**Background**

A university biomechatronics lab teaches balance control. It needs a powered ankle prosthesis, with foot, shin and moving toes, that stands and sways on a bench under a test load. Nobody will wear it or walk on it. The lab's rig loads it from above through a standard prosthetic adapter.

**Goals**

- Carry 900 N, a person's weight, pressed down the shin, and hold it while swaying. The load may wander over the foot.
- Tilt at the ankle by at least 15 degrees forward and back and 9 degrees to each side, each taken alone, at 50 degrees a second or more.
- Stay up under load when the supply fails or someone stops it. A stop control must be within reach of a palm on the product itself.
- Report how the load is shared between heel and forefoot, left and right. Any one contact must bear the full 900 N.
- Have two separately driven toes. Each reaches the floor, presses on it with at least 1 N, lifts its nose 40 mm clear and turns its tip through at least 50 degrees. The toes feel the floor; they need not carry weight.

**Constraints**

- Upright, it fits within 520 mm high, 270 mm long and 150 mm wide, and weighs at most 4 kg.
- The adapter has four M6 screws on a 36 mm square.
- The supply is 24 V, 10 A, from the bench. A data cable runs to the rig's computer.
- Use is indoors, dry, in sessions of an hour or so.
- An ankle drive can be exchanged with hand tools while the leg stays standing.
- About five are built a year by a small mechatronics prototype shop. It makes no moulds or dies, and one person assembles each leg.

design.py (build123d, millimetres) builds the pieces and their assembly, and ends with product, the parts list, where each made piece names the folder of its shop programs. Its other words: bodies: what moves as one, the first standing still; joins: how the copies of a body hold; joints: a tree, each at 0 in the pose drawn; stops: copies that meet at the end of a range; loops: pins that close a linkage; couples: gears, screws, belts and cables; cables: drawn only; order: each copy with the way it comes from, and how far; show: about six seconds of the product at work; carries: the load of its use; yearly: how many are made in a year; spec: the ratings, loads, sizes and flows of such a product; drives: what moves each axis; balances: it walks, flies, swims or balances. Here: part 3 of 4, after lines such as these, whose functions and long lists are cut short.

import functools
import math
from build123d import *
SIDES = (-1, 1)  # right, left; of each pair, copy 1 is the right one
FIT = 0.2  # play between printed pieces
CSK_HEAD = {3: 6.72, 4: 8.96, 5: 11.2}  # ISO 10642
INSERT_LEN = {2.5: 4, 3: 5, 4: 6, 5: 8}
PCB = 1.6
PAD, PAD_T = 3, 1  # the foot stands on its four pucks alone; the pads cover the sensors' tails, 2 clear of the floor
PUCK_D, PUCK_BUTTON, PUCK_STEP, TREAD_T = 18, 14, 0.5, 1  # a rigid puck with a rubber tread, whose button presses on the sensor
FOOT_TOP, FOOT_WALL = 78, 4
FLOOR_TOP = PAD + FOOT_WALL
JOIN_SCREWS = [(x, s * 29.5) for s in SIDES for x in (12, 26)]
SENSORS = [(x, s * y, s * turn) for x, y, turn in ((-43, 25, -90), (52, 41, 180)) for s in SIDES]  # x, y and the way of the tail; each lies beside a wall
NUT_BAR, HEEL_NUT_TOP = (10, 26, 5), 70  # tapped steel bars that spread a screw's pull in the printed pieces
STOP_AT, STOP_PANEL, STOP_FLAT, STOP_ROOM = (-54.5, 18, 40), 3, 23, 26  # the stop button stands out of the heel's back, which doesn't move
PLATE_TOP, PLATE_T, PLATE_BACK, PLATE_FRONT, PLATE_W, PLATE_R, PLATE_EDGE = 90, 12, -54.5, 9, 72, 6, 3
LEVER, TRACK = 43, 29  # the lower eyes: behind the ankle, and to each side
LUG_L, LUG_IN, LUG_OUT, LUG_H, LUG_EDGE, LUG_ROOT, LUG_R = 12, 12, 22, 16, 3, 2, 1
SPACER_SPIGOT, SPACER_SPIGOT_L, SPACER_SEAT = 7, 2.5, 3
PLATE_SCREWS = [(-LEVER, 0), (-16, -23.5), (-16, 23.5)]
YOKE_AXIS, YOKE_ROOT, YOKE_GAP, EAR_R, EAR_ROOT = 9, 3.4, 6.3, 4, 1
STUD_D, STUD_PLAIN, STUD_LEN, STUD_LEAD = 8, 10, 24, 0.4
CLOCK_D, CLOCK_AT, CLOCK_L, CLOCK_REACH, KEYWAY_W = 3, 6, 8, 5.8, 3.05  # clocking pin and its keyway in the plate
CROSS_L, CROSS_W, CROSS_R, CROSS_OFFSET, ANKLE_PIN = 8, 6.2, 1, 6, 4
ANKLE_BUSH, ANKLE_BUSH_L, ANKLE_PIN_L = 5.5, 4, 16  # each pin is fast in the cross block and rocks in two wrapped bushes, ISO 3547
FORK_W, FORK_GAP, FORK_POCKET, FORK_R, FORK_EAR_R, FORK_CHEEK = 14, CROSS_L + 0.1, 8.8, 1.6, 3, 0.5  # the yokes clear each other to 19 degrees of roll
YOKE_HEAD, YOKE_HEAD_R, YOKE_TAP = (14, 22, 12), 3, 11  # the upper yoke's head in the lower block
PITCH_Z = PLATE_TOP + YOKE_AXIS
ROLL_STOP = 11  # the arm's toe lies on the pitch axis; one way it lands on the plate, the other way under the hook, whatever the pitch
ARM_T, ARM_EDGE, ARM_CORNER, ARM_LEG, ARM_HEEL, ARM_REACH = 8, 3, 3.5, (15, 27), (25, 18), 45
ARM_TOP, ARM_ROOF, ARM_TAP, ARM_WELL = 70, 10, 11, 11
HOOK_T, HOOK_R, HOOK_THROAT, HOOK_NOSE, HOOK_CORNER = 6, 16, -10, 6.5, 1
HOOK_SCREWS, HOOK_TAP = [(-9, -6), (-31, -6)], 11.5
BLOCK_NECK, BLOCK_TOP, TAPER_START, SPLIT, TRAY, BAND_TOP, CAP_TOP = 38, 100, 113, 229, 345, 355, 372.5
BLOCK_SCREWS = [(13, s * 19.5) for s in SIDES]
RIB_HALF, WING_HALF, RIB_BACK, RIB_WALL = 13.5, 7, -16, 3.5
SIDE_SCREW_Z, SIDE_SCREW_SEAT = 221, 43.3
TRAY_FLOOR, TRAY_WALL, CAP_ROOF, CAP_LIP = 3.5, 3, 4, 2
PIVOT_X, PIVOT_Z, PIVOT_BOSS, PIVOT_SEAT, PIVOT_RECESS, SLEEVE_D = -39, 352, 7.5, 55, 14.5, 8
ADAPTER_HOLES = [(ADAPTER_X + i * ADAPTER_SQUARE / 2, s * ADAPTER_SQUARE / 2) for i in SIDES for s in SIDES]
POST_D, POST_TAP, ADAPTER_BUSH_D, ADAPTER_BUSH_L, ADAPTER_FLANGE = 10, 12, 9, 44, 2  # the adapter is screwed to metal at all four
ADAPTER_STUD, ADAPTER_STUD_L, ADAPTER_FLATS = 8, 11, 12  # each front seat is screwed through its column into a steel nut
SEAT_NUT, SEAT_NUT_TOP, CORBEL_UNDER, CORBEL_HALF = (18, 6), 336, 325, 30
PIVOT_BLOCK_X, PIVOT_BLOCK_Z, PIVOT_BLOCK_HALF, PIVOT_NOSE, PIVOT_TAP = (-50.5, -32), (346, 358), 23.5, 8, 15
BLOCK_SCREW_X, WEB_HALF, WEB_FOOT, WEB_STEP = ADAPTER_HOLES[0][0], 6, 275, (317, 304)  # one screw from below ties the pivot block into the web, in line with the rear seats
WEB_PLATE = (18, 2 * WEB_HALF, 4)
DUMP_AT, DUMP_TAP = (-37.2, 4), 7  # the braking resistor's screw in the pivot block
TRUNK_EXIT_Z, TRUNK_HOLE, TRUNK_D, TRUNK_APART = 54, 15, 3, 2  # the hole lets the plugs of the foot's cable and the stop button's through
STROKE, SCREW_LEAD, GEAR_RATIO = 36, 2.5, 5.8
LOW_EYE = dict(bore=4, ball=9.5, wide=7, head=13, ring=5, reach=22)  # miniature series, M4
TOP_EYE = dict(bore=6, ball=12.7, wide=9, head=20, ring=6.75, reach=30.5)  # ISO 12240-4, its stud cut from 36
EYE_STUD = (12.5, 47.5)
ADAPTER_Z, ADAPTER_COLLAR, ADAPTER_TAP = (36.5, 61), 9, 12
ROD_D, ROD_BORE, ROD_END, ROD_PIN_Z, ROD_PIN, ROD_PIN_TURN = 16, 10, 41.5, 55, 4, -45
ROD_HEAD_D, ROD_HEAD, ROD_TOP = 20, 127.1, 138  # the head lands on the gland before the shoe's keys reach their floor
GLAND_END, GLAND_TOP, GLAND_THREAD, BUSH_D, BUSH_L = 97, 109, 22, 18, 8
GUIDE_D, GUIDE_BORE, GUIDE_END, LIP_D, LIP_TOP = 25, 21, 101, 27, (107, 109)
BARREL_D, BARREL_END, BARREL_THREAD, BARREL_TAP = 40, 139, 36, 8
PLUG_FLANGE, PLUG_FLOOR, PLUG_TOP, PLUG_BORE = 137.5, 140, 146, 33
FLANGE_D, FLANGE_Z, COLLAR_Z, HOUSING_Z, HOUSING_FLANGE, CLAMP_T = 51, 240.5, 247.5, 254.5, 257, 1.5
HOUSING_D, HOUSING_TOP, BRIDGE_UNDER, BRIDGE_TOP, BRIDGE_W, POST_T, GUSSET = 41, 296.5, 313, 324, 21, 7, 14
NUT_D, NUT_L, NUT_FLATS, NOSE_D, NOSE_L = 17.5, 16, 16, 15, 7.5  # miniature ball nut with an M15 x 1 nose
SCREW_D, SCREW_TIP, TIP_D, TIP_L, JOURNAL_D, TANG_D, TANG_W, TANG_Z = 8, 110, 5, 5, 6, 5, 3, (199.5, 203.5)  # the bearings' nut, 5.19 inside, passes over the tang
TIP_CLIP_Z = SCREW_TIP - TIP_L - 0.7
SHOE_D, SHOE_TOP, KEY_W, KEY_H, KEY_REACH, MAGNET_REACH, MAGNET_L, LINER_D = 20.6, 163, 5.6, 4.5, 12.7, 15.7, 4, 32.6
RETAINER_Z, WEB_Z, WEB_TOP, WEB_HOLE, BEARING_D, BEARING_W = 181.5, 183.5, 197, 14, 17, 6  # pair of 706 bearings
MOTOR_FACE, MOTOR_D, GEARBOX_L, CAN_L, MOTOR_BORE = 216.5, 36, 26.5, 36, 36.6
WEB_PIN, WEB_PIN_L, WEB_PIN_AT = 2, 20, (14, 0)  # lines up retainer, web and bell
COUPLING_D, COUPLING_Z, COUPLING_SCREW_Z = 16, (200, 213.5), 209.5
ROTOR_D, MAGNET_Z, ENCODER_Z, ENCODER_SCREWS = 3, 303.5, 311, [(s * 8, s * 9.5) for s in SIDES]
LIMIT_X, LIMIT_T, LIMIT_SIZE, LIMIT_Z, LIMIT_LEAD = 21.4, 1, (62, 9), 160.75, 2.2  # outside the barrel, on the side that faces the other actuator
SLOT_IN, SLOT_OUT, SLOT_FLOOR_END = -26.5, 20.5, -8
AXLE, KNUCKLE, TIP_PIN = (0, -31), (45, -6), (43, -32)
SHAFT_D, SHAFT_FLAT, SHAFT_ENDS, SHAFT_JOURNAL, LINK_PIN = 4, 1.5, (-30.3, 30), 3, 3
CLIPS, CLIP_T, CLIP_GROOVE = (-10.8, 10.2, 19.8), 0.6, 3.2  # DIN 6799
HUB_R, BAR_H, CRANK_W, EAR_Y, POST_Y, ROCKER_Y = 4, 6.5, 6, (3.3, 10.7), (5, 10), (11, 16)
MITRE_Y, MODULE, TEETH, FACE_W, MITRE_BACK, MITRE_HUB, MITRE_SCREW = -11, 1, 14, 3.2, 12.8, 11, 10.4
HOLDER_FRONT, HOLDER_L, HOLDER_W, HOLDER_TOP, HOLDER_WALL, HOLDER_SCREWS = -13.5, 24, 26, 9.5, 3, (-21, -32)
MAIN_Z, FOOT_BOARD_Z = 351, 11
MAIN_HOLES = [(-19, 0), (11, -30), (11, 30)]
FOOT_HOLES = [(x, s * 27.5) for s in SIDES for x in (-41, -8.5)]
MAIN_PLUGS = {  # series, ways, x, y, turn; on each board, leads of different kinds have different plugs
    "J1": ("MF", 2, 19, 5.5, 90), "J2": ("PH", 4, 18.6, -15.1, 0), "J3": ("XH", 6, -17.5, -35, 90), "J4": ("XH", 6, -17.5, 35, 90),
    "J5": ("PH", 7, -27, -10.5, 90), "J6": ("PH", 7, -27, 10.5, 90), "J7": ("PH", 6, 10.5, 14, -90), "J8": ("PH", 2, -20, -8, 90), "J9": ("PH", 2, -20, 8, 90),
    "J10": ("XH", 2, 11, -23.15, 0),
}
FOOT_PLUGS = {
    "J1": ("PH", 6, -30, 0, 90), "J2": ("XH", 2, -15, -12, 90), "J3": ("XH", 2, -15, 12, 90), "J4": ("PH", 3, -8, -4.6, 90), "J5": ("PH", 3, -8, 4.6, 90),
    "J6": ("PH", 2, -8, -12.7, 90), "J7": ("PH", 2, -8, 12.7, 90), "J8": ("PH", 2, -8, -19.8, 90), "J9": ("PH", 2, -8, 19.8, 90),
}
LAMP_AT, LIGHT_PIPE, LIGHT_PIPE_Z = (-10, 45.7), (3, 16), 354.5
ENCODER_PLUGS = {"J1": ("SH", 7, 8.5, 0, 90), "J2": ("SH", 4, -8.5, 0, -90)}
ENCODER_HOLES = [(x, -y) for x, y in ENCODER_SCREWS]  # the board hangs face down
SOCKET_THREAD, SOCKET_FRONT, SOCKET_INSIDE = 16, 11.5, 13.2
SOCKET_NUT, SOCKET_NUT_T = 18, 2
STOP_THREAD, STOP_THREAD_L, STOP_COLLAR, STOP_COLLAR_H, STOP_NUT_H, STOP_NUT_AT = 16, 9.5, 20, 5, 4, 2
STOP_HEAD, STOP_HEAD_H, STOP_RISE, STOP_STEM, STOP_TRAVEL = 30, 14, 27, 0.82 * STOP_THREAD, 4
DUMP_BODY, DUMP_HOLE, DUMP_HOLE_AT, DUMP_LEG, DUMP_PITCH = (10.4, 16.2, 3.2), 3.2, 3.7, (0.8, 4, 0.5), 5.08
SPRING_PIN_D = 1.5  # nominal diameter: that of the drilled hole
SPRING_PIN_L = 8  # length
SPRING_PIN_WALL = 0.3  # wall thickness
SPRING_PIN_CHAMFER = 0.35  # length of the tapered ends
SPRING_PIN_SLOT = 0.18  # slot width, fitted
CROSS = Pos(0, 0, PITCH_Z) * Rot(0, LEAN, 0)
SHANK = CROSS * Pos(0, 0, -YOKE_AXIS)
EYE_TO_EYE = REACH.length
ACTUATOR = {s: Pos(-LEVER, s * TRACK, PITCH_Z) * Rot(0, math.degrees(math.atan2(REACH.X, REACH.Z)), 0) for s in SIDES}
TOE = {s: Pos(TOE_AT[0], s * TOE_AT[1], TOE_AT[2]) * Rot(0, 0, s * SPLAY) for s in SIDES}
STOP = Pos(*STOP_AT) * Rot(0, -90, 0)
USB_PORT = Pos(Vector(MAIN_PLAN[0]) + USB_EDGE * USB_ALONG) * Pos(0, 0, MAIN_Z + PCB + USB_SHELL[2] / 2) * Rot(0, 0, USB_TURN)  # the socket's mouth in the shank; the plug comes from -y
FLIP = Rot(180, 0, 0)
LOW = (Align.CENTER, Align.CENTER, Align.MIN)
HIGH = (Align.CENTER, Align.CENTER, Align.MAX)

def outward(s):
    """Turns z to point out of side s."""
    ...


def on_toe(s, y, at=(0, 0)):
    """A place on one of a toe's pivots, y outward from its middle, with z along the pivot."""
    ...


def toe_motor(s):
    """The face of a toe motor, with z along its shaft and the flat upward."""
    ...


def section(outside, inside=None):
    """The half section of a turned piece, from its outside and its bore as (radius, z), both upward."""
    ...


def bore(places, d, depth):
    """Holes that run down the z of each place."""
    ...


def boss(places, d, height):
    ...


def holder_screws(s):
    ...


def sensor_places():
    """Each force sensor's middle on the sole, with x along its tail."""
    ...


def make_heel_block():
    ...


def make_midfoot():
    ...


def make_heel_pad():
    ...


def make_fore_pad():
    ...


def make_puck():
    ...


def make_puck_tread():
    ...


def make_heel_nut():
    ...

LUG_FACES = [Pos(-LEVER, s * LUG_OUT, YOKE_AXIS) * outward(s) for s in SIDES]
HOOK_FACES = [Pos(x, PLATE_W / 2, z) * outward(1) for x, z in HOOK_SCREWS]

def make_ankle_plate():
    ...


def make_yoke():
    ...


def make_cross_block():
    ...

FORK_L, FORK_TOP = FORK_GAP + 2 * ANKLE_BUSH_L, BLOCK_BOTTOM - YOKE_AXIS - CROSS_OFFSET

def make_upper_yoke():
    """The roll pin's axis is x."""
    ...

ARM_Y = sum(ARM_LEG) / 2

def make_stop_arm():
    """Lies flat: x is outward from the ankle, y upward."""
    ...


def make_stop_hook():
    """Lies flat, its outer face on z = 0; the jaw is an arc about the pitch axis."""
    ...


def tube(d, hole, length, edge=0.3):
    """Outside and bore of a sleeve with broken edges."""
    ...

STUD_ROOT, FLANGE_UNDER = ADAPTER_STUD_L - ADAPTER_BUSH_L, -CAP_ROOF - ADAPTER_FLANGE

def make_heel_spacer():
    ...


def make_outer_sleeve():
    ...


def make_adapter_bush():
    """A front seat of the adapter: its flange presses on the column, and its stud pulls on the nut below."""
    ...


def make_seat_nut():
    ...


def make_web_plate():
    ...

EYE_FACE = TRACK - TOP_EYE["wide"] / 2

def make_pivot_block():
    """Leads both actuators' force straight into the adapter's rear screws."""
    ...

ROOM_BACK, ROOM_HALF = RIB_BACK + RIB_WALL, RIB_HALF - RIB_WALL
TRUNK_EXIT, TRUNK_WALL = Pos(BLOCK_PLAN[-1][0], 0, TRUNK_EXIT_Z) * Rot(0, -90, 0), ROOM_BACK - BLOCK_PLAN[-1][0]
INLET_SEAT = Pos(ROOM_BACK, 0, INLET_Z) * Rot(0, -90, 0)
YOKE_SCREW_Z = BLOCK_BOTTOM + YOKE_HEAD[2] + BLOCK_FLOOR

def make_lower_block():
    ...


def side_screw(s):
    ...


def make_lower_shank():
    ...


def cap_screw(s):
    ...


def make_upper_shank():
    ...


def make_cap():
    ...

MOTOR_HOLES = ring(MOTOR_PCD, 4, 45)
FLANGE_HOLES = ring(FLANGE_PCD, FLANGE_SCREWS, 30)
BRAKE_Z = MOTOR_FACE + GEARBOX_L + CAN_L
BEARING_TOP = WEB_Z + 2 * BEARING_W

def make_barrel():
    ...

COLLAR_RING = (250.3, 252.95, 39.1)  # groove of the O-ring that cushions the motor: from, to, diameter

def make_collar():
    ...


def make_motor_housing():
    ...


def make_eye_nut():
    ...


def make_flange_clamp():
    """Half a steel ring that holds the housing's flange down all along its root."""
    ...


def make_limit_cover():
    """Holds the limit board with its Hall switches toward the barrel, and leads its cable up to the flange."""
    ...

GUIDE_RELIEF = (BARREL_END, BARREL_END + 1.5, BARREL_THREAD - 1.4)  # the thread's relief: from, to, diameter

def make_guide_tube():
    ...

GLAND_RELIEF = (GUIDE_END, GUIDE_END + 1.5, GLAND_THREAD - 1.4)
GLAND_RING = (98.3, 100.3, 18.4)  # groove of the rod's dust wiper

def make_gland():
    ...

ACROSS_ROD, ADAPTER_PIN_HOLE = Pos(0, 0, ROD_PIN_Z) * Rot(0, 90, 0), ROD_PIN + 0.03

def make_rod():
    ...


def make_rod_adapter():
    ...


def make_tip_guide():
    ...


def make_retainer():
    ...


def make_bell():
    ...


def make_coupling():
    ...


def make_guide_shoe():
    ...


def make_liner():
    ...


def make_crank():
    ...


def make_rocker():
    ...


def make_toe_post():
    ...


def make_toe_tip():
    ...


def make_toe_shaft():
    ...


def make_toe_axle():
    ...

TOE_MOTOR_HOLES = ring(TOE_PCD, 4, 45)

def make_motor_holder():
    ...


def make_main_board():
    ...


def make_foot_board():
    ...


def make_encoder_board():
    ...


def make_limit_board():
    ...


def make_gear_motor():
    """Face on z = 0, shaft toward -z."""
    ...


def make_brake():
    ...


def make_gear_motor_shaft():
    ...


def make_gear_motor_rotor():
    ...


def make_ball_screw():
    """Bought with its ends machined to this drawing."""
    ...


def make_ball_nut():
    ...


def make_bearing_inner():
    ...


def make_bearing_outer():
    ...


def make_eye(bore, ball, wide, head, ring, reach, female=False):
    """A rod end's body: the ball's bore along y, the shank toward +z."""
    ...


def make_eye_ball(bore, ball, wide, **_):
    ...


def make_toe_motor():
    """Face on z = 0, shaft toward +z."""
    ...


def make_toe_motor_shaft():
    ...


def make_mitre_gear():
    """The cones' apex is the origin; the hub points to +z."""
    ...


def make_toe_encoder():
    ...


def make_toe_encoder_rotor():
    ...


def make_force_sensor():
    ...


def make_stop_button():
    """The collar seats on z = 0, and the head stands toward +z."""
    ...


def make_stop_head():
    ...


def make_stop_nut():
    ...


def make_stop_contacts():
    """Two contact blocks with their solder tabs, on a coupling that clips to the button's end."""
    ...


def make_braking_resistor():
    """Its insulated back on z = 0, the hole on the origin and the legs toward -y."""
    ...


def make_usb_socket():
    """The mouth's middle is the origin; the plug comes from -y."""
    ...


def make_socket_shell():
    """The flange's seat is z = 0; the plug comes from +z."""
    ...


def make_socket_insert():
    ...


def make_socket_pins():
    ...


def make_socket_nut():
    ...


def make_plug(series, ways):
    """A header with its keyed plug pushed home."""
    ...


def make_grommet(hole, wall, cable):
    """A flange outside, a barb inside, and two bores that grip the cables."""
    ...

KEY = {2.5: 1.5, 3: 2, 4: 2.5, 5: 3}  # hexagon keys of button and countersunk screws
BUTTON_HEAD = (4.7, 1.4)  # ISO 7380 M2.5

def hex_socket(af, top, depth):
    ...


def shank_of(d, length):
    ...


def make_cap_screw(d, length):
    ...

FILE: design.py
def make_button_screw(d, length):
    head, high = BUTTON_HEAD
    with BuildPart() as screw:
        revolve(section([*shank_of(d, length), (d / 2, 0), (head / 2, 0), (head / 2, 0.15 * high), (0.44 * head, 0.45 * high), (0.35 * head, 0.75 * high), (0.21 * head, high)]), Axis.Z)
        hex_socket(KEY[d], high, 0.65 * high)
    return screw.part


def make_csk_screw(d, length):
    with BuildPart() as screw:
        revolve(section([*shank_of(d, length), (d / 2, (d - CSK_HEAD[d]) / 2), (CSK_HEAD[d] / 2, 0)]), Axis.Z)
        hex_socket(KEY[d], 0, 0.4 * d)
    return screw.part


def make_set_screw(d, length):
    with BuildPart() as screw:
        revolve(section([*shank_of(d, length), (d / 2, 0)]), Axis.Z)
        hex_socket(d / 2, 0, 0.4 * length)
    return screw.part


def make_tapping_screw():
    with BuildPart() as screw:
        revolve(section([(0.2, -6.5), (1.1, -4.7), (1.1, 0), (2.1, 0), (2.1, 1.1), (1.4, 1.8)]), Axis.Z)
        with Locations((0, 0, 1.8)):
            Box(2, 0.5, 1, align=HIGH, mode=Mode.SUBTRACT)
            Box(0.5, 2, 1, align=HIGH, mode=Mode.SUBTRACT)
    return screw.part


def make_nut(d, af, high, collar=0):
    with BuildPart() as nut:
        with BuildSketch():
            RegularPolygon(af / 2, 6, major_radius=False)
        extrude(amount=high)
        revolve(section([(af / 2 - 0.05, 0), (0.58 * af, 0.05 * af), (0.58 * af, high - 0.05 * af), (af / 2 - 0.05, high)]), Axis.Z, mode=Mode.INTERSECT)
        if collar:
            with Locations((0, 0, high)):
                Cone(0.47 * af, 0.4 * af, collar, align=LOW)
        bore([Pos(0, 0, high + collar)], d, high + collar)
    return nut.part


def make_ring(d, hole, length):
    """A washer, bush or ring magnet on z = 0."""
    with BuildPart() as part:
        revolve(section(*tube(d, hole, length, 0.2)), Axis.Z)
    return part.part


def make_ankle_bush():
    return make_ring(ANKLE_BUSH + 0.04, ANKLE_PIN + 0.04, ANKLE_BUSH_L)


def make_disc(d, length):
    with BuildPart() as part:
        boss([Pos()], d, length)
    return part.part


def make_insert(d):
    with BuildPart() as insert:
        boss([FLIP], d + 1, INSERT_LEN[d])
        bore([Pos()], d, INSERT_LEN[d])
    return insert.part


def make_dowel(d, length):
    with BuildPart() as pin:
        boss([Pos()], d, length)
        chamfer(pin.edges().filter_by(GeomType.CIRCLE), 0.1 * d)
    return pin.part


def make_spring_pin_pin():
    with BuildPart() as pin:
        with Locations((0, 0, -SPRING_PIN_L / 2)):
            Cylinder(SPRING_PIN_D / 2, SPRING_PIN_L)
            chamfer(pin.edges().filter_by(GeomType.CIRCLE), SPRING_PIN_CHAMFER, 0.5 * SPRING_PIN_WALL)
            Cylinder(SPRING_PIN_D / 2 - SPRING_PIN_WALL, SPRING_PIN_L, mode=Mode.SUBTRACT)
        with Locations((0, -SPRING_PIN_D / 2, -SPRING_PIN_L / 2)):
            Box(SPRING_PIN_SLOT, SPRING_PIN_D, SPRING_PIN_L, mode=Mode.SUBTRACT)
    return pin.part


def make_stud(d, length):
    with BuildPart() as stud:
        revolve(section([*shank_of(d, length), (d / 2, 0)]), Axis.Z)
    return stud.part


def make_e_clip():
    with BuildPart() as clip:
        with BuildSketch():
            Circle(3.5)
            Circle(CLIP_GROOVE / 2, mode=Mode.SUBTRACT)
            Polygon((0, -1.35), (1.2, -1.35), (4, -2), (4, 2), (1.2, 1.35), (0, 1.35), align=None, mode=Mode.SUBTRACT)
        extrude(amount=CLIP_T)
    return clip.part


def make_o_ring(d, cord):
    with BuildPart() as o_ring:
        Torus((d + cord) / 2, cord / 2)
    return o_ring.part


# ---------------------------------------------------------------- Assembly

PLATE = Pos(0, 0, PLATE_TOP)
FORK = CROSS * Pos(0, 0, CROSS_OFFSET)
MAIN = SHANK * Pos(0, 0, MAIN_Z)
HEEL_BOARD = Pos(0, 0, FOOT_BOARD_Z)
INLET, DUMP = SHANK * INLET_SEAT, SHANK * Pos(*DUMP_AT, PIVOT_BLOCK_Z[1])
UNDER_WEB = SHANK * Pos(BLOCK_SCREW_X, 0, WEB_STEP[0] - WEB_PLATE[2])
ENCODER = {s: ACTUATOR[s] * Pos(0, 0, ENCODER_Z) * FLIP for s in SIDES}
HAND = {s: ACTUATOR[s] * Rot(0, 0, 90 + 90 * s) for s in SIDES}  # y faces the other actuator
INNER = {s: HAND[s] * Rot(0, 0, 90) for s in SIDES}  # x does
LIMIT = {s: INNER[s] * Pos(LIMIT_X + LIMIT_T, 0, LIMIT_Z) * Rot(0, -90, 0) for s in SIDES}
ROD_PIN_AT = {s: ACTUATOR[s] * Rot(0, 0, ROD_PIN_TURN) for s in SIDES}
TOP_PIVOT = SHANK * Pos(PIVOT_X, 0, PIVOT_Z)
LOW_PIVOT = Pos(-LEVER, 0, PITCH_Z)
MITRES = [place for s in SIDES for place in (TOE[s] * Pos(0, s * MITRE_Y, 0) * Rot(0, -90, 0), on_toe(s, MITRE_Y) * FLIP)]  # of each toe, the motor's and then the shaft's


def stations(*zs, frames=ACTUATOR):
    """Places on the axis of the right and then the left actuator."""
    return [frames[s] * Pos(0, 0, z) for s in SIDES for z in zs]


def plug_place(board, entry):
    return board * Pos(entry[2], entry[3], PCB) * Rot(0, 0, entry[4])


def plug_places(series, ways):
    boards = [(MAIN, MAIN_PLUGS), (HEEL_BOARD, FOOT_PLUGS), *((ENCODER[s], ENCODER_PLUGS) for s in SIDES)]
    return [plug_place(board, entry) for board, plugs in boards for entry in plugs.values() if entry[:2] == (series, ways)]


def copies(shape, places):
    return [place * shape for place in places]


if __name__ == "__main__":
    assembly = Compound(children=[
        Location() * make_heel_block(),  # Heel block-1
        Location() * make_midfoot(),  # Midfoot-1
        Pos(0, 0, PAD - PAD_T) * make_heel_pad(),  # Heel pad-1
        Pos(0, 0, PAD - PAD_T) * make_fore_pad(),  # Forefoot pad-1
        *copies(make_force_sensor(), sensor_places()),  # Force sensor
        *copies(make_puck(), [Pos(x, y, TREAD_T) for x, y, _ in SENSORS]),  # Sole puck
        *copies(make_puck_tread(), [Pos(x, y) for x, y, _ in SENSORS]),  # Puck tread
        *copies(make_insert(4), [Pos(x, y, FLOOR_TOP) * FLIP for x, y in JOIN_SCREWS]),  # Insert M4
        *copies(make_csk_screw(4, 10), [Pos(x, y, PAD) * FLIP for x, y in JOIN_SCREWS]),  # Heel screw
        HEEL_BOARD * make_foot_board(),  # Foot board-1
        PLATE * make_ankle_plate(),  # Ankle plate-1
        *copies(make_insert(5), [*(Pos(x, y, FOOT_TOP) for x, y in PLATE_SCREWS[1:]), *(SHANK * Pos(x, y, BLOCK_TOP) for x, y in BLOCK_SCREWS), *(SHANK * Pos(0, s * (ROOM_HALF - FIT), SIDE_SCREW_Z) * outward(s) for s in SIDES)]),  # Insert M5
        *copies(make_csk_screw(5, 20), [*(PLATE * Pos(x, y) for x, y in PLATE_SCREWS[1:]), *(SHANK * Pos(x, y, TAPER_START) for x, y in BLOCK_SCREWS)]),  # Screw M5x20
        PLATE * Pos(*PLATE_SCREWS[0]) * make_csk_screw(5, 30),  # Screw M5x30-1
        Pos(*PLATE_SCREWS[0], HEEL_NUT_TOP - NUT_BAR[2]) * make_heel_nut(),  # Heel nut-1
        PLATE * make_yoke(),  # Yoke-1
        CROSS * make_cross_block(),  # Cross block-1
        FORK * make_upper_yoke(),  # Upper yoke-1
        CROSS * Pos(0, -ANKLE_PIN_L / 2, 0) * outward(1) * make_dowel(ANKLE_PIN, ANKLE_PIN_L),  # Ankle pin-1
        FORK * Pos(-ANKLE_PIN_L / 2, 0, 0) * Rot(0, 90, 0) * make_dowel(ANKLE_PIN, ANKLE_PIN_L),  # Roll pin-1
        *copies(make_ankle_bush(), [Pos(0, s * YOKE_GAP / 2, PITCH_Z) * outward(s) for s in SIDES]),  # Pitch bush
        *copies(make_ankle_bush(), [FORK * Rot(0, s * 90, 0) * Pos(0, 0, FORK_GAP / 2) for s in SIDES]),  # Roll bush
        PLATE * Pos(CLOCK_REACH - CLOCK_L - 0.3, 0, -CLOCK_AT) * Rot(0, 90, 0) * make_dowel(CLOCK_D, CLOCK_L),  # Clocking pin-1
        Pos(0, 0, FOOT_TOP) * FLIP * make_ring(16, 8.4, 1.6),  # Washer M8-1
        Pos(0, 0, FOOT_TOP - 1.6) * FLIP * make_nut(8, 13, 6.8, 2.4),  # Nut M8-1
        SHANK * Pos(0, 0, YOKE_SCREW_Z + 1.6) * make_cap_screw(6, 20),  # Yoke screw-1

        SHANK * make_lower_block(),  # Lower block-1
        SHANK * Plane.YZ.offset(-ARM_T / 2).location * make_stop_arm(),  # Stop arm-1
        SHANK * Pos(0, ARM_Y, ARM_TOP + ARM_ROOF) * make_ring(10, 5.3, 1),  # Washer M5-1
        SHANK * Pos(0, ARM_Y, ARM_TOP + ARM_ROOF + 1) * make_cap_screw(5, 20),  # Arm screw-1
        PLATE * Plane.XZ.offset(-PLATE_W / 2 - HOOK_T).location * make_stop_hook(),  # Stop hook-1
        *copies(make_csk_screw(5, 16), [PLATE * face * Pos(0, 0, HOOK_T) for face in HOOK_FACES]),  # Hook screw
        SHANK * TRUNK_EXIT * make_grommet(TRUNK_HOLE, TRUNK_WALL, TRUNK_D),  # Cable bush-1
        SHANK * make_lower_shank(),  # Lower shank-1
        SHANK * make_upper_shank(),  # Upper shank-1
        SHANK * make_cap(),  # Cap-1
        *copies(make_csk_screw(5, 40), [SHANK * side_screw(s) for s in SIDES]),  # Side screw
        SHANK * make_pivot_block(),  # Pivot block-1
        UNDER_WEB * make_web_plate(),  # Web plate-1
        UNDER_WEB * FLIP * make_cap_screw(6, 45),  # Block screw-1
        DUMP * make_braking_resistor(),  # Braking resistor-1
        DUMP * Pos(0, 0, DUMP_BODY[2]) * make_cap_screw(3, 8),  # Resistor screw-1
        *copies(make_adapter_bush(), [SHANK * Pos(x, y, CAP_TOP) for x, y in ADAPTER_HOLES[2:]]),  # Adapter bush
        *copies(make_seat_nut(), [SHANK * Pos(x, y, SEAT_NUT_TOP - SEAT_NUT[1]) for x, y in ADAPTER_HOLES[2:]]),  # Seat nut
        *copies(make_insert(3), [*(place * Pos(0, 0, -FOOT_WALL) for s in SIDES for place in holder_screws(s)), *(SHANK * cap_screw(s) * Pos(0, 0, -TRAY_WALL - FIT) for s in SIDES)]),  # Insert M3
        *copies(make_csk_screw(3, 8), [*(place for s in SIDES for place in holder_screws(s)), *(SHANK * cap_screw(s) for s in SIDES)]),  # Screw M3x8
        MAIN * make_main_board(),  # Main board-1
        *copies(make_insert(2.5), [*(HEEL_BOARD * Pos(x, y) for x, y in FOOT_HOLES), *(MAIN * Pos(x, y) for x, y in MAIN_HOLES)]),  # Insert M2.5
        *copies(make_button_screw(2.5, 5), [*(HEEL_BOARD * Pos(x, y, PCB) for x, y in FOOT_HOLES), *(MAIN * Pos(x, y, PCB) for x, y in MAIN_HOLES)]),  # Board screw
        SHANK * USB_PORT * make_usb_socket(),  # USB socket-1
        SHANK * Pos(*LAMP_AT, LIGHT_PIPE_Z) * make_disc(*LIGHT_PIPE),  # Light pipe-1
        STOP * make_stop_button(),  # Stop button-1
        STOP * make_stop_head(),  # Stop head-1
        STOP * Pos(0, 0, STOP_NUT_AT - STOP_PANEL) * make_stop_nut(),  # Stop nut-1
        STOP * make_stop_contacts(),  # Stop contacts-1
        INLET * make_socket_shell(),  # Supply socket-1
        INLET * make_socket_insert(),  # Supply insert-1
        INLET * make_socket_pins(),  # Supply contacts-1
        INLET * Pos(0, 0, RIB_WALL) * make_socket_nut(),  # Supply nut-1
        *copies(make_cap_screw(6, 45), [TOP_PIVOT * outward(s) * Pos(0, 0, PIVOT_SEAT + 1.6) for s in SIDES]),  # Pivot bolt
        *copies(make_ring(12, 6.4, 1.6), [*(TOP_PIVOT * outward(s) * Pos(0, 0, PIVOT_SEAT) for s in SIDES), SHANK * Pos(0, 0, YOKE_SCREW_Z), *stations(BRIDGE_TOP)]),  # Washer M6
        *copies(make_outer_sleeve(), [TOP_PIVOT * outward(s) * Pos(0, 0, TRACK + TOP_EYE["wide"] / 2) for s in SIDES]),  # Outer sleeve
        *copies(make_eye_ball(**TOP_EYE), [TOP_PIVOT * outward(s) * Pos(0, 0, TRACK) for s in SIDES]),  # Upper eye ball
        *copies(make_eye_ball(**LOW_EYE), [LOW_PIVOT * outward(s) * Pos(0, 0, TRACK) for s in SIDES]),  # Lower eye ball
        *copies(make_heel_spacer(), [PLATE * face for face in LUG_FACES]),  # Heel spacer
        *copies(make_cap_screw(4, 20), [LOW_PIVOT * outward(s) * Pos(0, 0, TRACK + LOW_EYE["wide"] / 2) for s in SIDES]),  # Lug screw
        *copies(make_barrel(), HAND.values()),  # Barrel
        *copies(make_dowel(WEB_PIN, WEB_PIN_L), [HAND[s] * Pos(*WEB_PIN_AT, RETAINER_Z + FIT) for s in SIDES]),  # Web pin
        *copies(make_collar(), stations(0)),  # Collar
        *copies(make_motor_housing(), HAND.values()),  # Motor housing
        *copies(make_flange_clamp(), [place * Rot(0, 0, turn) for place in stations(HOUSING_FLANGE) for turn in (0, 180)]),  # Flange clamp
        *copies(make_eye_nut(), stations(BRIDGE_UNDER)),  # Eye nut
        *copies(make_button_screw(2.5, 16), [ACTUATOR[s] * Pos(x, y, HOUSING_FLANGE + CLAMP_T) for s in SIDES for x, y in FLANGE_HOLES]),  # Flange screw
        *copies(make_o_ring(35, 2), stations(sum(COLLAR_RING[:2]) / 2)),  # Motor O-ring
        *copies(make_guide_tube(), stations(0)),  # Guide tube
        *copies(make_gland(), stations(0)),  # Gland
        *copies(make_ring(BUSH_D + 0.06, ROD_D, BUSH_L), stations(GLAND_TOP - BUSH_L)),  # Rod bush
        *copies(make_o_ring(15.5, 1.5), stations(sum(GLAND_RING[:2]) / 2)),  # Rod O-ring
        *copies(make_liner(), INNER.values()),  # Liner
        *copies(make_limit_board(), LIMIT.values()),  # Limit board
        *copies(make_limit_cover(), INNER.values()),  # Limit cover
        *copies(make_retainer(), stations(RETAINER_Z, frames=HAND)),  # Retainer
        *copies(make_bell(), stations(WEB_TOP, frames=HAND)),  # Bell
        *copies(make_cap_screw(3, 40), [ACTUATOR[s] * Pos(x, y, RETAINER_Z) * FLIP for s in SIDES for x, y in MOTOR_HOLES]),  # Motor screw
        *copies(make_gear_motor(), stations(MOTOR_FACE)),  # Ankle motor
        *copies(make_brake(), stations(BRAKE_Z)),  # Ankle brake
        *copies(make_gear_motor_shaft(), stations(MOTOR_FACE)),  # Ankle motor shaft
        *copies(make_gear_motor_rotor(), stations(MOTOR_FACE)),  # Ankle motor rotor
        *copies(make_ring(6, ROTOR_D + 0.05, 3), stations(MAGNET_Z)),  # Encoder magnet
        *copies(make_encoder_board(), ENCODER.values()),  # Encoder board
        *copies(make_tapping_screw(), [ENCODER[s] * Pos(x, y, PCB) for s in SIDES for x, y in ENCODER_HOLES]),  # Encoder screw
        *copies(make_coupling(), stations(COUPLING_Z[0])),  # Coupling
        *copies(make_set_screw(4, 5), [ACTUATOR[s] * Pos(COUPLING_D / 2, 0, COUPLING_SCREW_Z) * Rot(0, 90, 0) for s in SIDES]),  # Coupling screw
        *copies(make_ball_screw(), stations(0)),  # Ball screw
        *copies(make_ball_nut(), INNER.values()),  # Ball nut
        *copies(make_bearing_inner(), stations(WEB_Z, WEB_Z + BEARING_W)),  # Bearing inner ring
        *copies(make_bearing_outer(), stations(WEB_Z, WEB_Z + BEARING_W)),  # Bearing outer ring
        *copies(make_nut(6, 10, 3), stations(BEARING_TOP)),  # Bearing nut
        *copies(make_tip_guide(), stations(SCREW_TIP - TIP_L)),  # Tip guide
        *copies(make_e_clip(), stations(TIP_CLIP_Z)),  # Tip clip
        *copies(make_guide_shoe(), INNER.values()),  # Guide shoe
        *copies(make_disc(3, MAGNET_L), [INNER[s] * Pos(MAGNET_REACH - MAGNET_L, 0, LIMIT_Z) * Rot(0, 90, 0) for s in SIDES]),  # Limit magnet
        *copies(make_rod(), ROD_PIN_AT.values()),  # Rod
        *copies(make_rod_adapter(), ROD_PIN_AT.values()),  # Rod adapter
        *copies(make_dowel(ROD_PIN, 14), [ROD_PIN_AT[s] * ACROSS_ROD * Pos(0, 0, -7) for s in SIDES]),  # Rod pin
        *copies(make_stud(4, EYE_STUD[1] - EYE_STUD[0]), stations(EYE_STUD[1])),  # Eye stud
        *copies(make_nut(4, 7, 2), stations(LOW_EYE["reach"], ADAPTER_Z[0] - 2)),  # Jam nut M4
        *copies(make_eye(**LOW_EYE, female=True), stations(0)),  # Lower eye
        *copies(make_eye(**TOP_EYE), [place * FLIP for place in stations(EYE_TO_EYE)]),  # Upper eye
        *copies(make_nut(6, 10, 3), stations(BRIDGE_TOP + 1.6)),  # Jam nut M6
        *copies(make_motor_holder(), [TOE[s] * Pos(0, s * MITRE_Y, 0) for s in SIDES]),  # Motor holder
        *copies(make_toe_motor(), map(toe_motor, SIDES)),  # Toe motor
        *copies(make_toe_motor_shaft(), map(toe_motor, SIDES)),  # Toe motor shaft
        *copies(make_button_screw(2.5, 6), [toe_motor(s) * Pos(x, y, HOLDER_WALL) for s in SIDES for x, y in TOE_MOTOR_HOLES if x < 0]),  # Toe motor screw
        *copies(make_mitre_gear(), MITRES),  # Mitre gear
        *copies(make_set_screw(3, 4), [place * Pos(MITRE_HUB / 2, 0, MITRE_SCREW) * Rot(0, 90, 0) for place in MITRES]),  # Gear screw
        *copies(make_toe_shaft(), [on_toe(s, 0) for s in SIDES]),  # Toe shaft
        *copies(make_e_clip(), [on_toe(s, y) * Rot(0, 0, 180) for s in SIDES for y in CLIPS]),  # E-clip
        *copies(make_ring(2 * SHAFT_D, SHAFT_D, 8), [on_toe(s, SLOT_OUT) for s in SIDES]),  # Outer bush
        *copies(make_ring(2 * SHAFT_JOURNAL, SHAFT_JOURNAL, 4), [on_toe(s, SLOT_IN - 4) for s in SIDES]),  # Inner bush
        *copies(make_toe_encoder(), [on_toe(s, SLOT_IN) for s in SIDES]),  # Toe encoder
        *copies(make_toe_encoder_rotor(), [on_toe(s, SLOT_IN) for s in SIDES]),  # Toe encoder rotor
        *copies(make_toe_axle(), [on_toe(s, 0, AXLE) for s in SIDES]),  # Toe axle
        *copies(make_e_clip(), [on_toe(s, CLIPS[-1], AXLE) * Rot(0, 0, 180) for s in SIDES]),  # Axle clip
        *copies(make_toe_post(), [TOE[s] * Rot(0, 0, turn) for s in SIDES for turn in (0, 180)]),  # Toe post
        *copies(make_crank(), TOE.values()),  # Crank
        *copies(make_spring_pin_pin(), [TOE[s] * Pos(0, 0, HUB_R) * Rot(0, 0, 90) for s in SIDES]),  # Crank pin
        *copies(make_rocker(), [TOE[s] * Pos(0, t * sum(ROCKER_Y) / 2, 0) for s in SIDES for t in SIDES]),  # Rocker
        *copies(make_toe_tip(), TOE.values()),  # Toe tip
        *copies(make_dowel(LINK_PIN, 2 * ROCKER_Y[1]), [on_toe(s, -ROCKER_Y[1], KNUCKLE) for s in SIDES]),  # Knuckle pin
        *copies(make_dowel(LINK_PIN, 20), [on_toe(s, -10, TIP_PIN) for s in SIDES]),  # Tip pin
        *copies(make_plug("MF", 2), plug_places("MF", 2)),  # Plug MF2
        *copies(make_plug("XH", 6), plug_places("XH", 6)),  # Plug XH6
        *copies(make_plug("XH", 2), plug_places("XH", 2)),  # Plug XH2
        *copies(make_plug("PH", 7), plug_places("PH", 7)),  # Plug PH7
        *copies(make_plug("PH", 6), plug_places("PH", 6)),  # Plug PH6
        *copies(make_plug("PH", 4), plug_places("PH", 4)),  # Plug PH4
        *copies(make_plug("PH", 3), plug_places("PH", 3)),  # Plug PH3
        *copies(make_plug("PH", 2), plug_places("PH", 2)),  # Plug PH2
        *copies(make_plug("SH", 7), plug_places("SH", 7)),  # Plug SH7
        *copies(make_plug("SH", 4), plug_places("SH", 4)),  # Plug SH4
    ])


# ---------------------------------------------------------------- Product


def spot(frame, x=0, y=0, z=0):
    return [round(v, 4) for v in (frame * Pos(x, y, z)).position]


def way(frame, x=0, y=0, z=0):
    return [round(v, 6) for v in (frame * Pos(x, y, z)).position - frame.position]


def named(name, *numbers):
    return [f"{name}-{n}" for n in numbers]


def of(k, *names, each=1):
    """The copies of side k (0 right, 1 left)."""
    return [f"{name}-{k * each + n + 1}" for name in names for n in range(each)]


def put(what, frame=None, *direction, travel=20):
    return {"put": what, "from": way(frame, *direction), "travel": travel} if frame else {"put": what}


def thread(male, d, pitch, start, end):
    return {"male": male, "d": d, "pitch": pitch, "from": list(start), "to": list(end)}


def along(male, d, pitch, z0, z1):
    return thread(male, d, pitch, (0, 0, z0), (0, 0, z1))


def made(name, material, finish, **more):
    return {name: {"folder": name.lower().replace(" ", "_"), "material": material, "finish": finish, **more}}


def unit(name, material, finish, grams, **more):
    return {"bought": name, "material": material, "finish": finish, "grams": grams, **more}


WORLD, HANDS = Location(), ("right", "left")
DARK, PALE, LINKS, SILVER = "#74746d plastic", "#cbc6b9 plastic", "#85857f plastic", "#b6b7c6 anodised aluminium"
AL, AL_HARD, STEEL, STAINLESS = "aluminium 6061-T6", "aluminium 7075-T6", "alloy steel 42CrMo4", "stainless steel 303"
ANKLE_MOTOR = "brushless planetary gear motor 36 mm, steel gears 5.8 to 1, rear shaft, spring-applied brake 0.14 N m, 24 V, 1210 rpm free, 0.37 N m at 2.3 A"
MOTOR_RATED, MOTOR_PEAK, MOTOR_RPM = 0.37, 0.59, 1210  # 0.0326 N m an ampere, 0.15 A idle, gears 90 %; the peak is at the drivers' 3.6 A
TOE_MOTOR = "planetary gear motor PG22, 84 to 1, ball-bearing output for 70 N of side load, 12 V, 90 rpm, 0.25 N m, 0.45 A"  # a plain-bearing output, good for 15 N, would not carry the mitre gear
BALL_SCREW = "miniature ball screw and nut 8 x 2.5, M15x1 nose, 2.2 kN"
BEARING = "angular contact ball bearing 706, 6 x 17 x 6, sealed"
LOWER_EYE, UPPER_EYE = "female rod end M4, bore 4, PTFE-lined, 4 kN", "rod end M6, male, stud cut to 30.5, bore 6, PTFE-lined, 6 kN"
SUPPLY_SOCKET = "screw-locking panel socket GX16, 4 pins, two for each pole, 24 V 10 A"
STOP_BUTTON = "emergency stop button 16 mm, 30 mm head, twist release, 2 NC"
TOE_ENCODER = "hollow-shaft rotary encoder 12 mm, 4 mm D bore, 3.3 V, analogue output"

pieces = {
    **made("Heel block", "PA12", DARK),
    **made("Midfoot", "PA12", PALE),
    **made("Heel pad", "rubber", "black rubber"),
    **made("Forefoot pad", "rubber", "black rubber"),
    **made("Sole puck", AL, "aluminium"),
    **made("Puck tread", "rubber", "black rubber"),
    **made("Heel nut", STEEL, "blackened steel", threads=[along(False, 5, 0.8, 0, NUT_BAR[2])]),
    **made("Eye nut", STEEL, "blackened steel", threads=[along(False, 6, 1, 0, NUT_BAR[2])]),
    **made("Ankle plate", AL_HARD, "#66645e anodised aluminium", threads=[*(thread(False, 4, 0.7, (-LEVER, s * (LUG_OUT - SPACER_SEAT), YOKE_AXIS), (-LEVER, s * LUG_IN, YOKE_AXIS)) for s in SIDES),
                                                                          *(thread(False, 5, 0.8, (x, PLATE_W / 2, z), (x, PLATE_W / 2 - HOOK_TAP, z)) for x, z in HOOK_SCREWS)]),
    **made("Yoke", STEEL, "blackened steel", threads=[along(True, STUD_D, 1.25, -STUD_LEN, -STUD_PLAIN)]),
    **made("Cross block", STEEL, "blackened steel"),
    **made("Upper yoke", STEEL, "blackened steel", threads=[along(False, 6, 1, FORK_TOP + YOKE_HEAD[2], FORK_TOP + YOKE_HEAD[2] - YOKE_TAP)]),
    **made("Stop arm", STEEL, "blackened steel", threads=[thread(False, 5, 0.8, (ARM_Y, ARM_TOP, ARM_T / 2), (ARM_Y, ARM_TOP - ARM_TAP, ARM_T / 2))]),
    **made("Stop hook", STEEL, "blackened steel"),
    **made("Heel spacer", STEEL, "blackened steel"),
    **made("Outer sleeve", STAINLESS, "stainless steel"),
    **made("Pivot block", AL_HARD, "aluminium", threads=[*(thread(False, 6, 1, (x, y, CAP_TOP), (x, y, CAP_TOP - POST_TAP)) for x, y in ADAPTER_HOLES[:2]),
                                                         *(thread(False, 6, 1, (PIVOT_X, s * EYE_FACE, PIVOT_Z), (PIVOT_X, s * (EYE_FACE - PIVOT_TAP), PIVOT_Z)) for s in SIDES),
                                                         thread(False, 6, 1, *((BLOCK_SCREW_X, 0, z) for z in PIVOT_BLOCK_Z)), thread(False, 3, 0.5, (*DUMP_AT, PIVOT_BLOCK_Z[1]), (*DUMP_AT, PIVOT_BLOCK_Z[1] - DUMP_TAP))]),
    **made("Adapter bush", AL_HARD, "aluminium", threads=[along(False, 6, 1, 0, -POST_TAP), along(True, ADAPTER_STUD, 1.25, -ADAPTER_BUSH_L, STUD_ROOT - 2)]),
    **made("Seat nut", STEEL, "blackened steel", threads=[along(False, ADAPTER_STUD, 1.25, 0, SEAT_NUT[1])]),
    **made("Web plate", STEEL, "blackened steel"),
    **made("Lower block", "PA12", DARK),
    **made("Lower shank", "PA12", DARK),
    **made("Upper shank", "PA12", DARK),
    **made("Cap", "PA12", "#8f8c83 plastic"),
    **made("Barrel", AL, SILVER, threads=[along(False, BARREL_THREAD, 1, BARREL_END, BARREL_END + BARREL_TAP)]),
    **made("Collar", AL, SILVER),
    **made("Motor housing", "PA12", DARK),
    **made("Flange clamp", STEEL, "blackened steel"),
    **made("Limit cover", "PA12", DARK),
    **made("Guide tube", AL, SILVER, threads=[along(True, BARREL_THREAD, 1, GUIDE_RELIEF[1], PLUG_TOP), along(False, GLAND_THREAD, 1, GUIDE_END, GLAND_TOP + 0.5)]),
    **made("Gland", AL, SILVER, threads=[along(True, GLAND_THREAD, 1, GLAND_RELIEF[1], GLAND_TOP)]),
    **made("Rod", AL_HARD, SILVER, threads=[along(False, NOSE_D, 1, ROD_TOP, ROD_TOP - NOSE_L)]),
    **made("Rod adapter", STAINLESS, "stainless steel", threads=[along(False, 4, 0.7, ADAPTER_Z[0], ADAPTER_Z[0] + ADAPTER_TAP)]),
    **made("Tip guide", "acetal (POM)", "white plastic"),
    **made("Retainer", STEEL, "blackened steel"),
    **made("Bell", AL, "aluminium"),
    **made("Coupling", AL_HARD, "aluminium"),
    **made("Guide shoe", "PA12", "white plastic"),
    **made("Liner", "PA12", "white plastic"),
    **made("Motor holder", "PA12", "#aeaba3 plastic"),
    **made("Toe shaft", STAINLESS, "stainless steel"),
    **made("Toe axle", STAINLESS, "stainless steel"),
    **made("Toe post", "PA12", LINKS),
    **made("Crank", "PA12", LINKS),
    **made("Rocker", "PA12", LINKS),
    **made("Toe tip", "PA12", "#a09d93 plastic"),
    **made("Main board", "FR4", "green plastic"),
    **made("Foot board", "FR4", "green plastic"),
    **made("Encoder board", "FR4", "green plastic"),
    **made("Limit board", "FR4", "green plastic"),
    "Ankle motor": unit(ANKLE_MOTOR, "steel and copper", "steel", 252, threads=[thread(False, 3, 0.5, (x, y, 0), (x, y, 7)) for x, y in MOTOR_HOLES]),
    "Ankle brake": unit(ANKLE_MOTOR, "steel and copper", "blackened steel", 60),
    "Ankle motor shaft": unit(ANKLE_MOTOR, "steel C45", "steel", 9),
    "Ankle motor rotor": unit(ANKLE_MOTOR, "steel C45", "steel", 4.4),
    "Ball screw": unit(BALL_SCREW, "bearing steel", "steel", 32, threads=[along(True, JOURNAL_D, 0.75, BEARING_TOP - 0.5, TANG_Z[0])]),
    "Ball nut": unit(BALL_SCREW, "bearing steel", "steel", 25, threads=[along(True, NOSE_D, 1, ROD_TOP - NOSE_L, ROD_TOP)]),
    "Bearing inner ring": unit(BEARING, "bearing steel", "steel", 2),
    "Bearing outer ring": unit(BEARING, "bearing steel", "steel", 4),
    "Lower eye": unit(LOWER_EYE, "zinc steel", "zinc steel", 7, threads=[along(False, 4, 0.7, LOW_EYE["reach"], LOW_EYE["reach"] - 11)]),
    "Lower eye ball": unit(LOWER_EYE, "bearing steel", "chrome", 2.5),
    "Upper eye": unit(UPPER_EYE, "zinc steel", "zinc steel", 12.5, threads=[along(True, 6, 1, TOP_EYE["reach"], 13)]),
    "Upper eye ball": unit(UPPER_EYE, "bearing steel", "chrome", 5.4),
    "Toe motor": unit(TOE_MOTOR, "steel and zinc", "steel", 72, threads=[thread(False, 2.5, 0.45, (x, y, 0), (x, y, -4)) for x, y in TOE_MOTOR_HOLES]),
    "Toe motor shaft": unit(TOE_MOTOR, "steel C45", "steel", 2),
    "Mitre gear": unit("mitre gear, module 1, 14 teeth, bore 4", "steel C45", "blackened steel", 5, threads=[thread(False, 3, 0.5, (MITRE_HUB / 2, 0, MITRE_SCREW), (SHAFT_D / 2, 0, MITRE_SCREW))]),
    "Toe encoder": unit(TOE_ENCODER, "PBT-GF30", "grey plastic", 0.4),
    "Toe encoder rotor": unit(TOE_ENCODER, "acetal (POM)", "white plastic", 0.1),
    "Force sensor": unit("thin-film force sensor 18 mm, 1000 N, short tail", "PET", "black plastic", 0.3),
    "Stop button": unit(STOP_BUTTON, "PA6", "black plastic", 5, threads=[along(True, STOP_THREAD, 1, -STOP_THREAD_L, -0.5)]),
    "Stop head": unit(STOP_BUTTON, "PA6", "red plastic", 6),
    "Stop nut": unit(STOP_BUTTON, "PA6", "grey plastic", 1.5, threads=[along(False, STOP_THREAD, 1, -STOP_NUT_AT - STOP_NUT_H, -STOP_NUT_AT)]),
    "Stop contacts": unit(STOP_BUTTON, "PA6", "grey plastic", 5),
    "Braking resistor": unit("thick-film power resistor TO-220, 10 ohm, 50 W on a heat sink, insulated back", "ceramic and epoxy", "black plastic", 2),
    "USB socket": unit("USB-C board socket, 16 contacts, four through-hole shell legs", "stainless steel", "nickel", 0.8),
    "Light pipe": unit("light pipe 3 x 16", "acrylic", "clear", 0.13),
    "Supply socket": unit(SUPPLY_SOCKET, "zinc, nickel-plated", "nickel", 9.6, threads=[along(True, SOCKET_THREAD, 1, 0, SOCKET_FRONT)]),
    "Supply insert": unit(SUPPLY_SOCKET, "bakelite", "black plastic", 1.2),
    "Supply contacts": unit(SUPPLY_SOCKET, "brass, nickel-plated", "nickel", 1.02),
    "Supply nut": unit("panel nut M16 x 1, 18 across flats", "brass, nickel-plated", "nickel", 1.4, threads=[along(False, SOCKET_THREAD, 1, 0, SOCKET_NUT_T)]),
    "Eye stud": unit("stud M4 x 35, class 12.9, rolled thread", STEEL, "blackened steel", 3.3, threads=[along(True, 4, 0.7, 0, EYE_STUD[0] - EYE_STUD[1])]),
    "Encoder magnet": unit("ring magnet 6 x 3 x 3, magnetised across", "neodymium", "nickel", 0.5),
    "Limit magnet": {"bought": "MAGNET 3x4"},
    "Cable bush": unit("split rubber cable bush for a 15 mm hole, grips two 3 mm cables", "rubber", "black rubber", 1.7),
    "Rod bush": unit("polymer plain bush 16 x 18 x 8", "acetal (POM)", "black plastic", 0.6),
    "Outer bush": unit("sintered bronze bush 4 x 8 x 8", "sintered bronze", "bronze", 2),
    "Inner bush": unit("sintered bronze bush 3 x 6 x 4", "sintered bronze", "bronze", 0.6),
    **{name: unit(f"hardened dowel pin {d} m6 x {length}, steel, ISO 8734", "bearing steel", "steel", round(0.0061 * d * d * length, 2))
       for name, d, length in (("Ankle pin", ANKLE_PIN, ANKLE_PIN_L), ("Roll pin", ANKLE_PIN, ANKLE_PIN_L), ("Clocking pin", CLOCK_D, CLOCK_L))},
    **{name: unit(f"wrapped composite bush 4 x 5.5 x {ANKLE_BUSH_L}, ISO 3547, runs dry, 140 MPa swinging", "mild steel strip with sintered bronze and PTFE lining", "steel", 0.34) for name in ("Pitch bush", "Roll bush")},
    "Crank pin": unit("slotted spring pin ISO 8752 1.5 x 8, heavy duty, 1.58 kN", "spring steel", "oiled spring steel", 0.066, flexible=True),
    **{f"Plug {series}{ways}": unit(f"{'Molex Micro-Fit 8.5 A' if series == 'MF' else 'JST ' + series} header with keyed plug, {ways} ways", "PA6", "white plastic", 0.15 * ways) for series, ways in sorted({entry[:2] for plugs in (MAIN_PLUGS, FOOT_PLUGS, ENCODER_PLUGS) for entry in plugs.values()})},
    **{name: {"bought": size} for name, size in {
        "Insert M2.5": "INSERT M2.5x4", "Insert M3": "INSERT M3x5", "Insert M4": "INSERT M4x6", "Insert M5": "INSERT M5x8",
        "Heel screw": "ISO10642 M4x10", "Screw M5x20": "ISO10642 M5x20", "Screw M5x30": "ISO10642 M5x30", "Side screw": "ISO10642 M5x40", "Screw M3x8": "ISO10642 M3x8",
        "Board screw": "ISO7380 M2.5x5", "Flange screw": "ISO7380 M2.5x16", "Toe motor screw": "ISO7380 M2.5x6", "Lug screw": "ISO4762 M4x20", "Block screw": "ISO4762 M6x45", "Yoke screw": "ISO4762 M6x20",
        "Arm screw": "ISO4762 M5x20", "Hook screw": "ISO10642 M5x16", "Resistor screw": "ISO4762 M3x8", "Washer M5": "ISO7089 M5",
        "Pivot bolt": "ISO4762 M6x45", "Motor screw": "ISO4762 M3x40", "Coupling screw": "ISO4026 M4x5", "Gear screw": "ISO4026 M3x4", "Encoder screw": "TAPPING 2.2x6.5",
        "Nut M8": "ISO7040 M8", "Jam nut M6": "ISO4035 M6", "Jam nut M4": "ISO4035 M4", "Bearing nut": "ISO4035 M6x0.75",
        "Washer M8": "ISO7089 M8", "Washer M6": "ISO7089 M6", "E-clip": "DIN6799 3.2", "Axle clip": "DIN6799 3.2", "Tip clip": "DIN6799 3.2", "Motor O-ring": "ORING 35x2", "Rod O-ring": "ORING 15.5x1.5",
        "Rod pin": "ISO2338 4x14", "Web pin": "ISO2338 2x20", "Knuckle pin": "ISO2338 3x32", "Tip pin": "ISO2338 3x20",
    }.items()},
}
for name in ("Pivot bolt", "Side screw", "Screw M5x20", "Screw M5x30", "Lug screw"):
    pieces[name]["finish"] = "steel"

MAIN_PLUG_COPIES = ["Plug MF2-1", "Plug PH4-1", *named("Plug XH6", 1, 2), *named("Plug PH7", 1, 2), "Plug PH6-1", *named("Plug PH2", 1, 2), "Plug XH2-1", "USB socket-1"]
FOOT_PLUG_COPIES = ["Plug PH6-2", *named("Plug XH2", 2, 3), *named("Plug PH3", 1, 2), *named("Plug PH2", 3, 4, 5, 6)]
SOCKET_COPIES = ["Supply socket-1", "Supply insert-1", "Supply contacts-1"]

bodies = {
    "foot": ["Heel block-1", "Midfoot-1"],
    "stop head": ["Stop head-1"],
    "cross": ["Cross block-1", "Ankle pin-1", "Roll pin-1"],
    "shank": ["Lower block-1", "Lower shank-1", "Upper shank-1", "Cap-1", "Upper yoke-1", *named("Roll bush", 1, 2), "Yoke screw-1", "Cable bush-1", *named("Insert M5", 3, 4, 5, 6), *named("Screw M5x20", 3, 4),
              *named("Side screw", 1, 2), *named("Insert M3", 5, 6), *named("Screw M3x8", 5, 6), "Main board-1", *named("Insert M2.5", 5, 6, 7), *named("Board screw", 5, 6, 7), "Light pipe-1",
              "Stop arm-1", "Arm screw-1", "Washer M5-1", "Braking resistor-1", "Resistor screw-1", "Web plate-1", *named("Seat nut", 1, 2),
              *SOCKET_COPIES, "Supply nut-1", "Pivot block-1", "Block screw-1", *named("Adapter bush", 1, 2), *named("Pivot bolt", 1, 2), *named("Washer M6", 1, 2, 3), *named("Outer sleeve", 1, 2),
              *named("Upper eye ball", 1, 2), *MAIN_PLUG_COPIES],
}

# Pitch and roll share the two strokes: the ranges are those of each alone, and full pitch leaves about 2 degrees of roll to the end switches and 5 to the strokes' stops
joints = [
    {"name": "ankle pitch", "type": "hinge", "on": "foot", "moves": "cross", "at": spot(CROSS), "axis": [0, 1, 0], "range": [-21, 20]},
    {"name": "ankle roll", "type": "hinge", "on": "cross", "moves": "shank", "at": spot(FORK), "axis": way(CROSS, 1), "range": [-ROLL_STOP, ROLL_STOP]},
    {"name": "stop button", "type": "slide", "on": "foot", "moves": "stop head", "at": spot(STOP, z=STOP_COLLAR_H), "axis": way(STOP, z=-1), "range": [0, STOP_TRAVEL], "holds_by": ["Stop button-1", "Stop head-1"]},
]
stops = [{"joint": "ankle roll", "at": s * ROLL_STOP, "between": ["Stop arm-1", seat]} for s, seat in zip(SIDES, ("Ankle plate-1", "Stop hook-1"))]
# Every insert is knurled brass, melted into its hole with a hot iron
# Screws and nuts in metal that have no locking ring or jam nut, and the ball nuts' noses, take medium thread-locker
# The lug screws are of class 12.9 and tightened to 4.5 N m, 6.5 kN; the yoke's stud sits in retaining compound, with its nut at 15 N m
# The cross block's sides take moly paste, and the braking resistor's back heat-sink paste
# The adapter bushes are screwed down into their nuts in epoxy; tightening the adapter's screws only draws them tighter
# The outer sleeves are bonded with their bolts tight, and the toe shafts' bushes with the mitre gears set in mesh, so that the epoxy takes up the prints' scatter
joins = [
    *(["Heel block-1", c, "press"] for c in named("Insert M2.5", 1, 2, 3, 4)),
    *(["Midfoot-1", c, "press"] for c in (*named("Insert M4", 1, 2, 3, 4), *named("Insert M5", 1, 2))),
    *(["Lower block-1", c, "press"] for c in named("Insert M5", 3, 4)),
    *(["Upper shank-1", c, "press"] for c in (*named("Insert M5", 5, 6), *named("Insert M3", 5, 6), *named("Insert M2.5", 5, 6, 7))),
    *(["Upper shank-1", c, "glue"] for c in (*named("Adapter bush", 1, 2), *named("Outer sleeve", 1, 2))), ["Cap-1", "Light pipe-1", "glue"],
    *(["Yoke-1", c, "press"] for c in ("Clocking pin-1", *named("Pitch bush", 1, 2))), *(["Cross block-1", c, "press"] for c in ("Ankle pin-1", "Roll pin-1")), *(["Upper yoke-1", c, "press"] for c in named("Roll bush", 1, 2)),
    ["Ankle plate-1", "Yoke-1", "glue"], *(["Lower block-1", c, "glue"] for c in ("Upper yoke-1", "Stop arm-1")), ["Lower block-1", "Cable bush-1", "snap"],
    *(["Supply insert-1", c, "press"] for c in ("Supply socket-1", "Supply contacts-1")),
    ["Heel block-1", "Heel pad-1", "glue"], ["Midfoot-1", "Forefoot pad-1", "glue"],
    *([c, f"Force sensor-{n}", "glue"] for n in (1, 2, 3, 4) for c in ("Heel block-1" if n < 3 else "Midfoot-1", f"Sole puck-{n}")), *([f"Sole puck-{n}", f"Puck tread-{n}", "glue"] for n in (1, 2, 3, 4)),
    *(["Main board-1", c, "solder"] for c in MAIN_PLUG_COPIES), *(["Foot board-1", c, "solder"] for c in FOOT_PLUG_COPIES),
]
loops, couples, drives = [], [], []

SCREW_FORCE = 2 * math.pi * 0.9 / SCREW_LEAD * 1000  # newtons for each N m on the ball screw
LOADED = 0.85  # a gear motor's speed at rated torque, as a share of its free speed
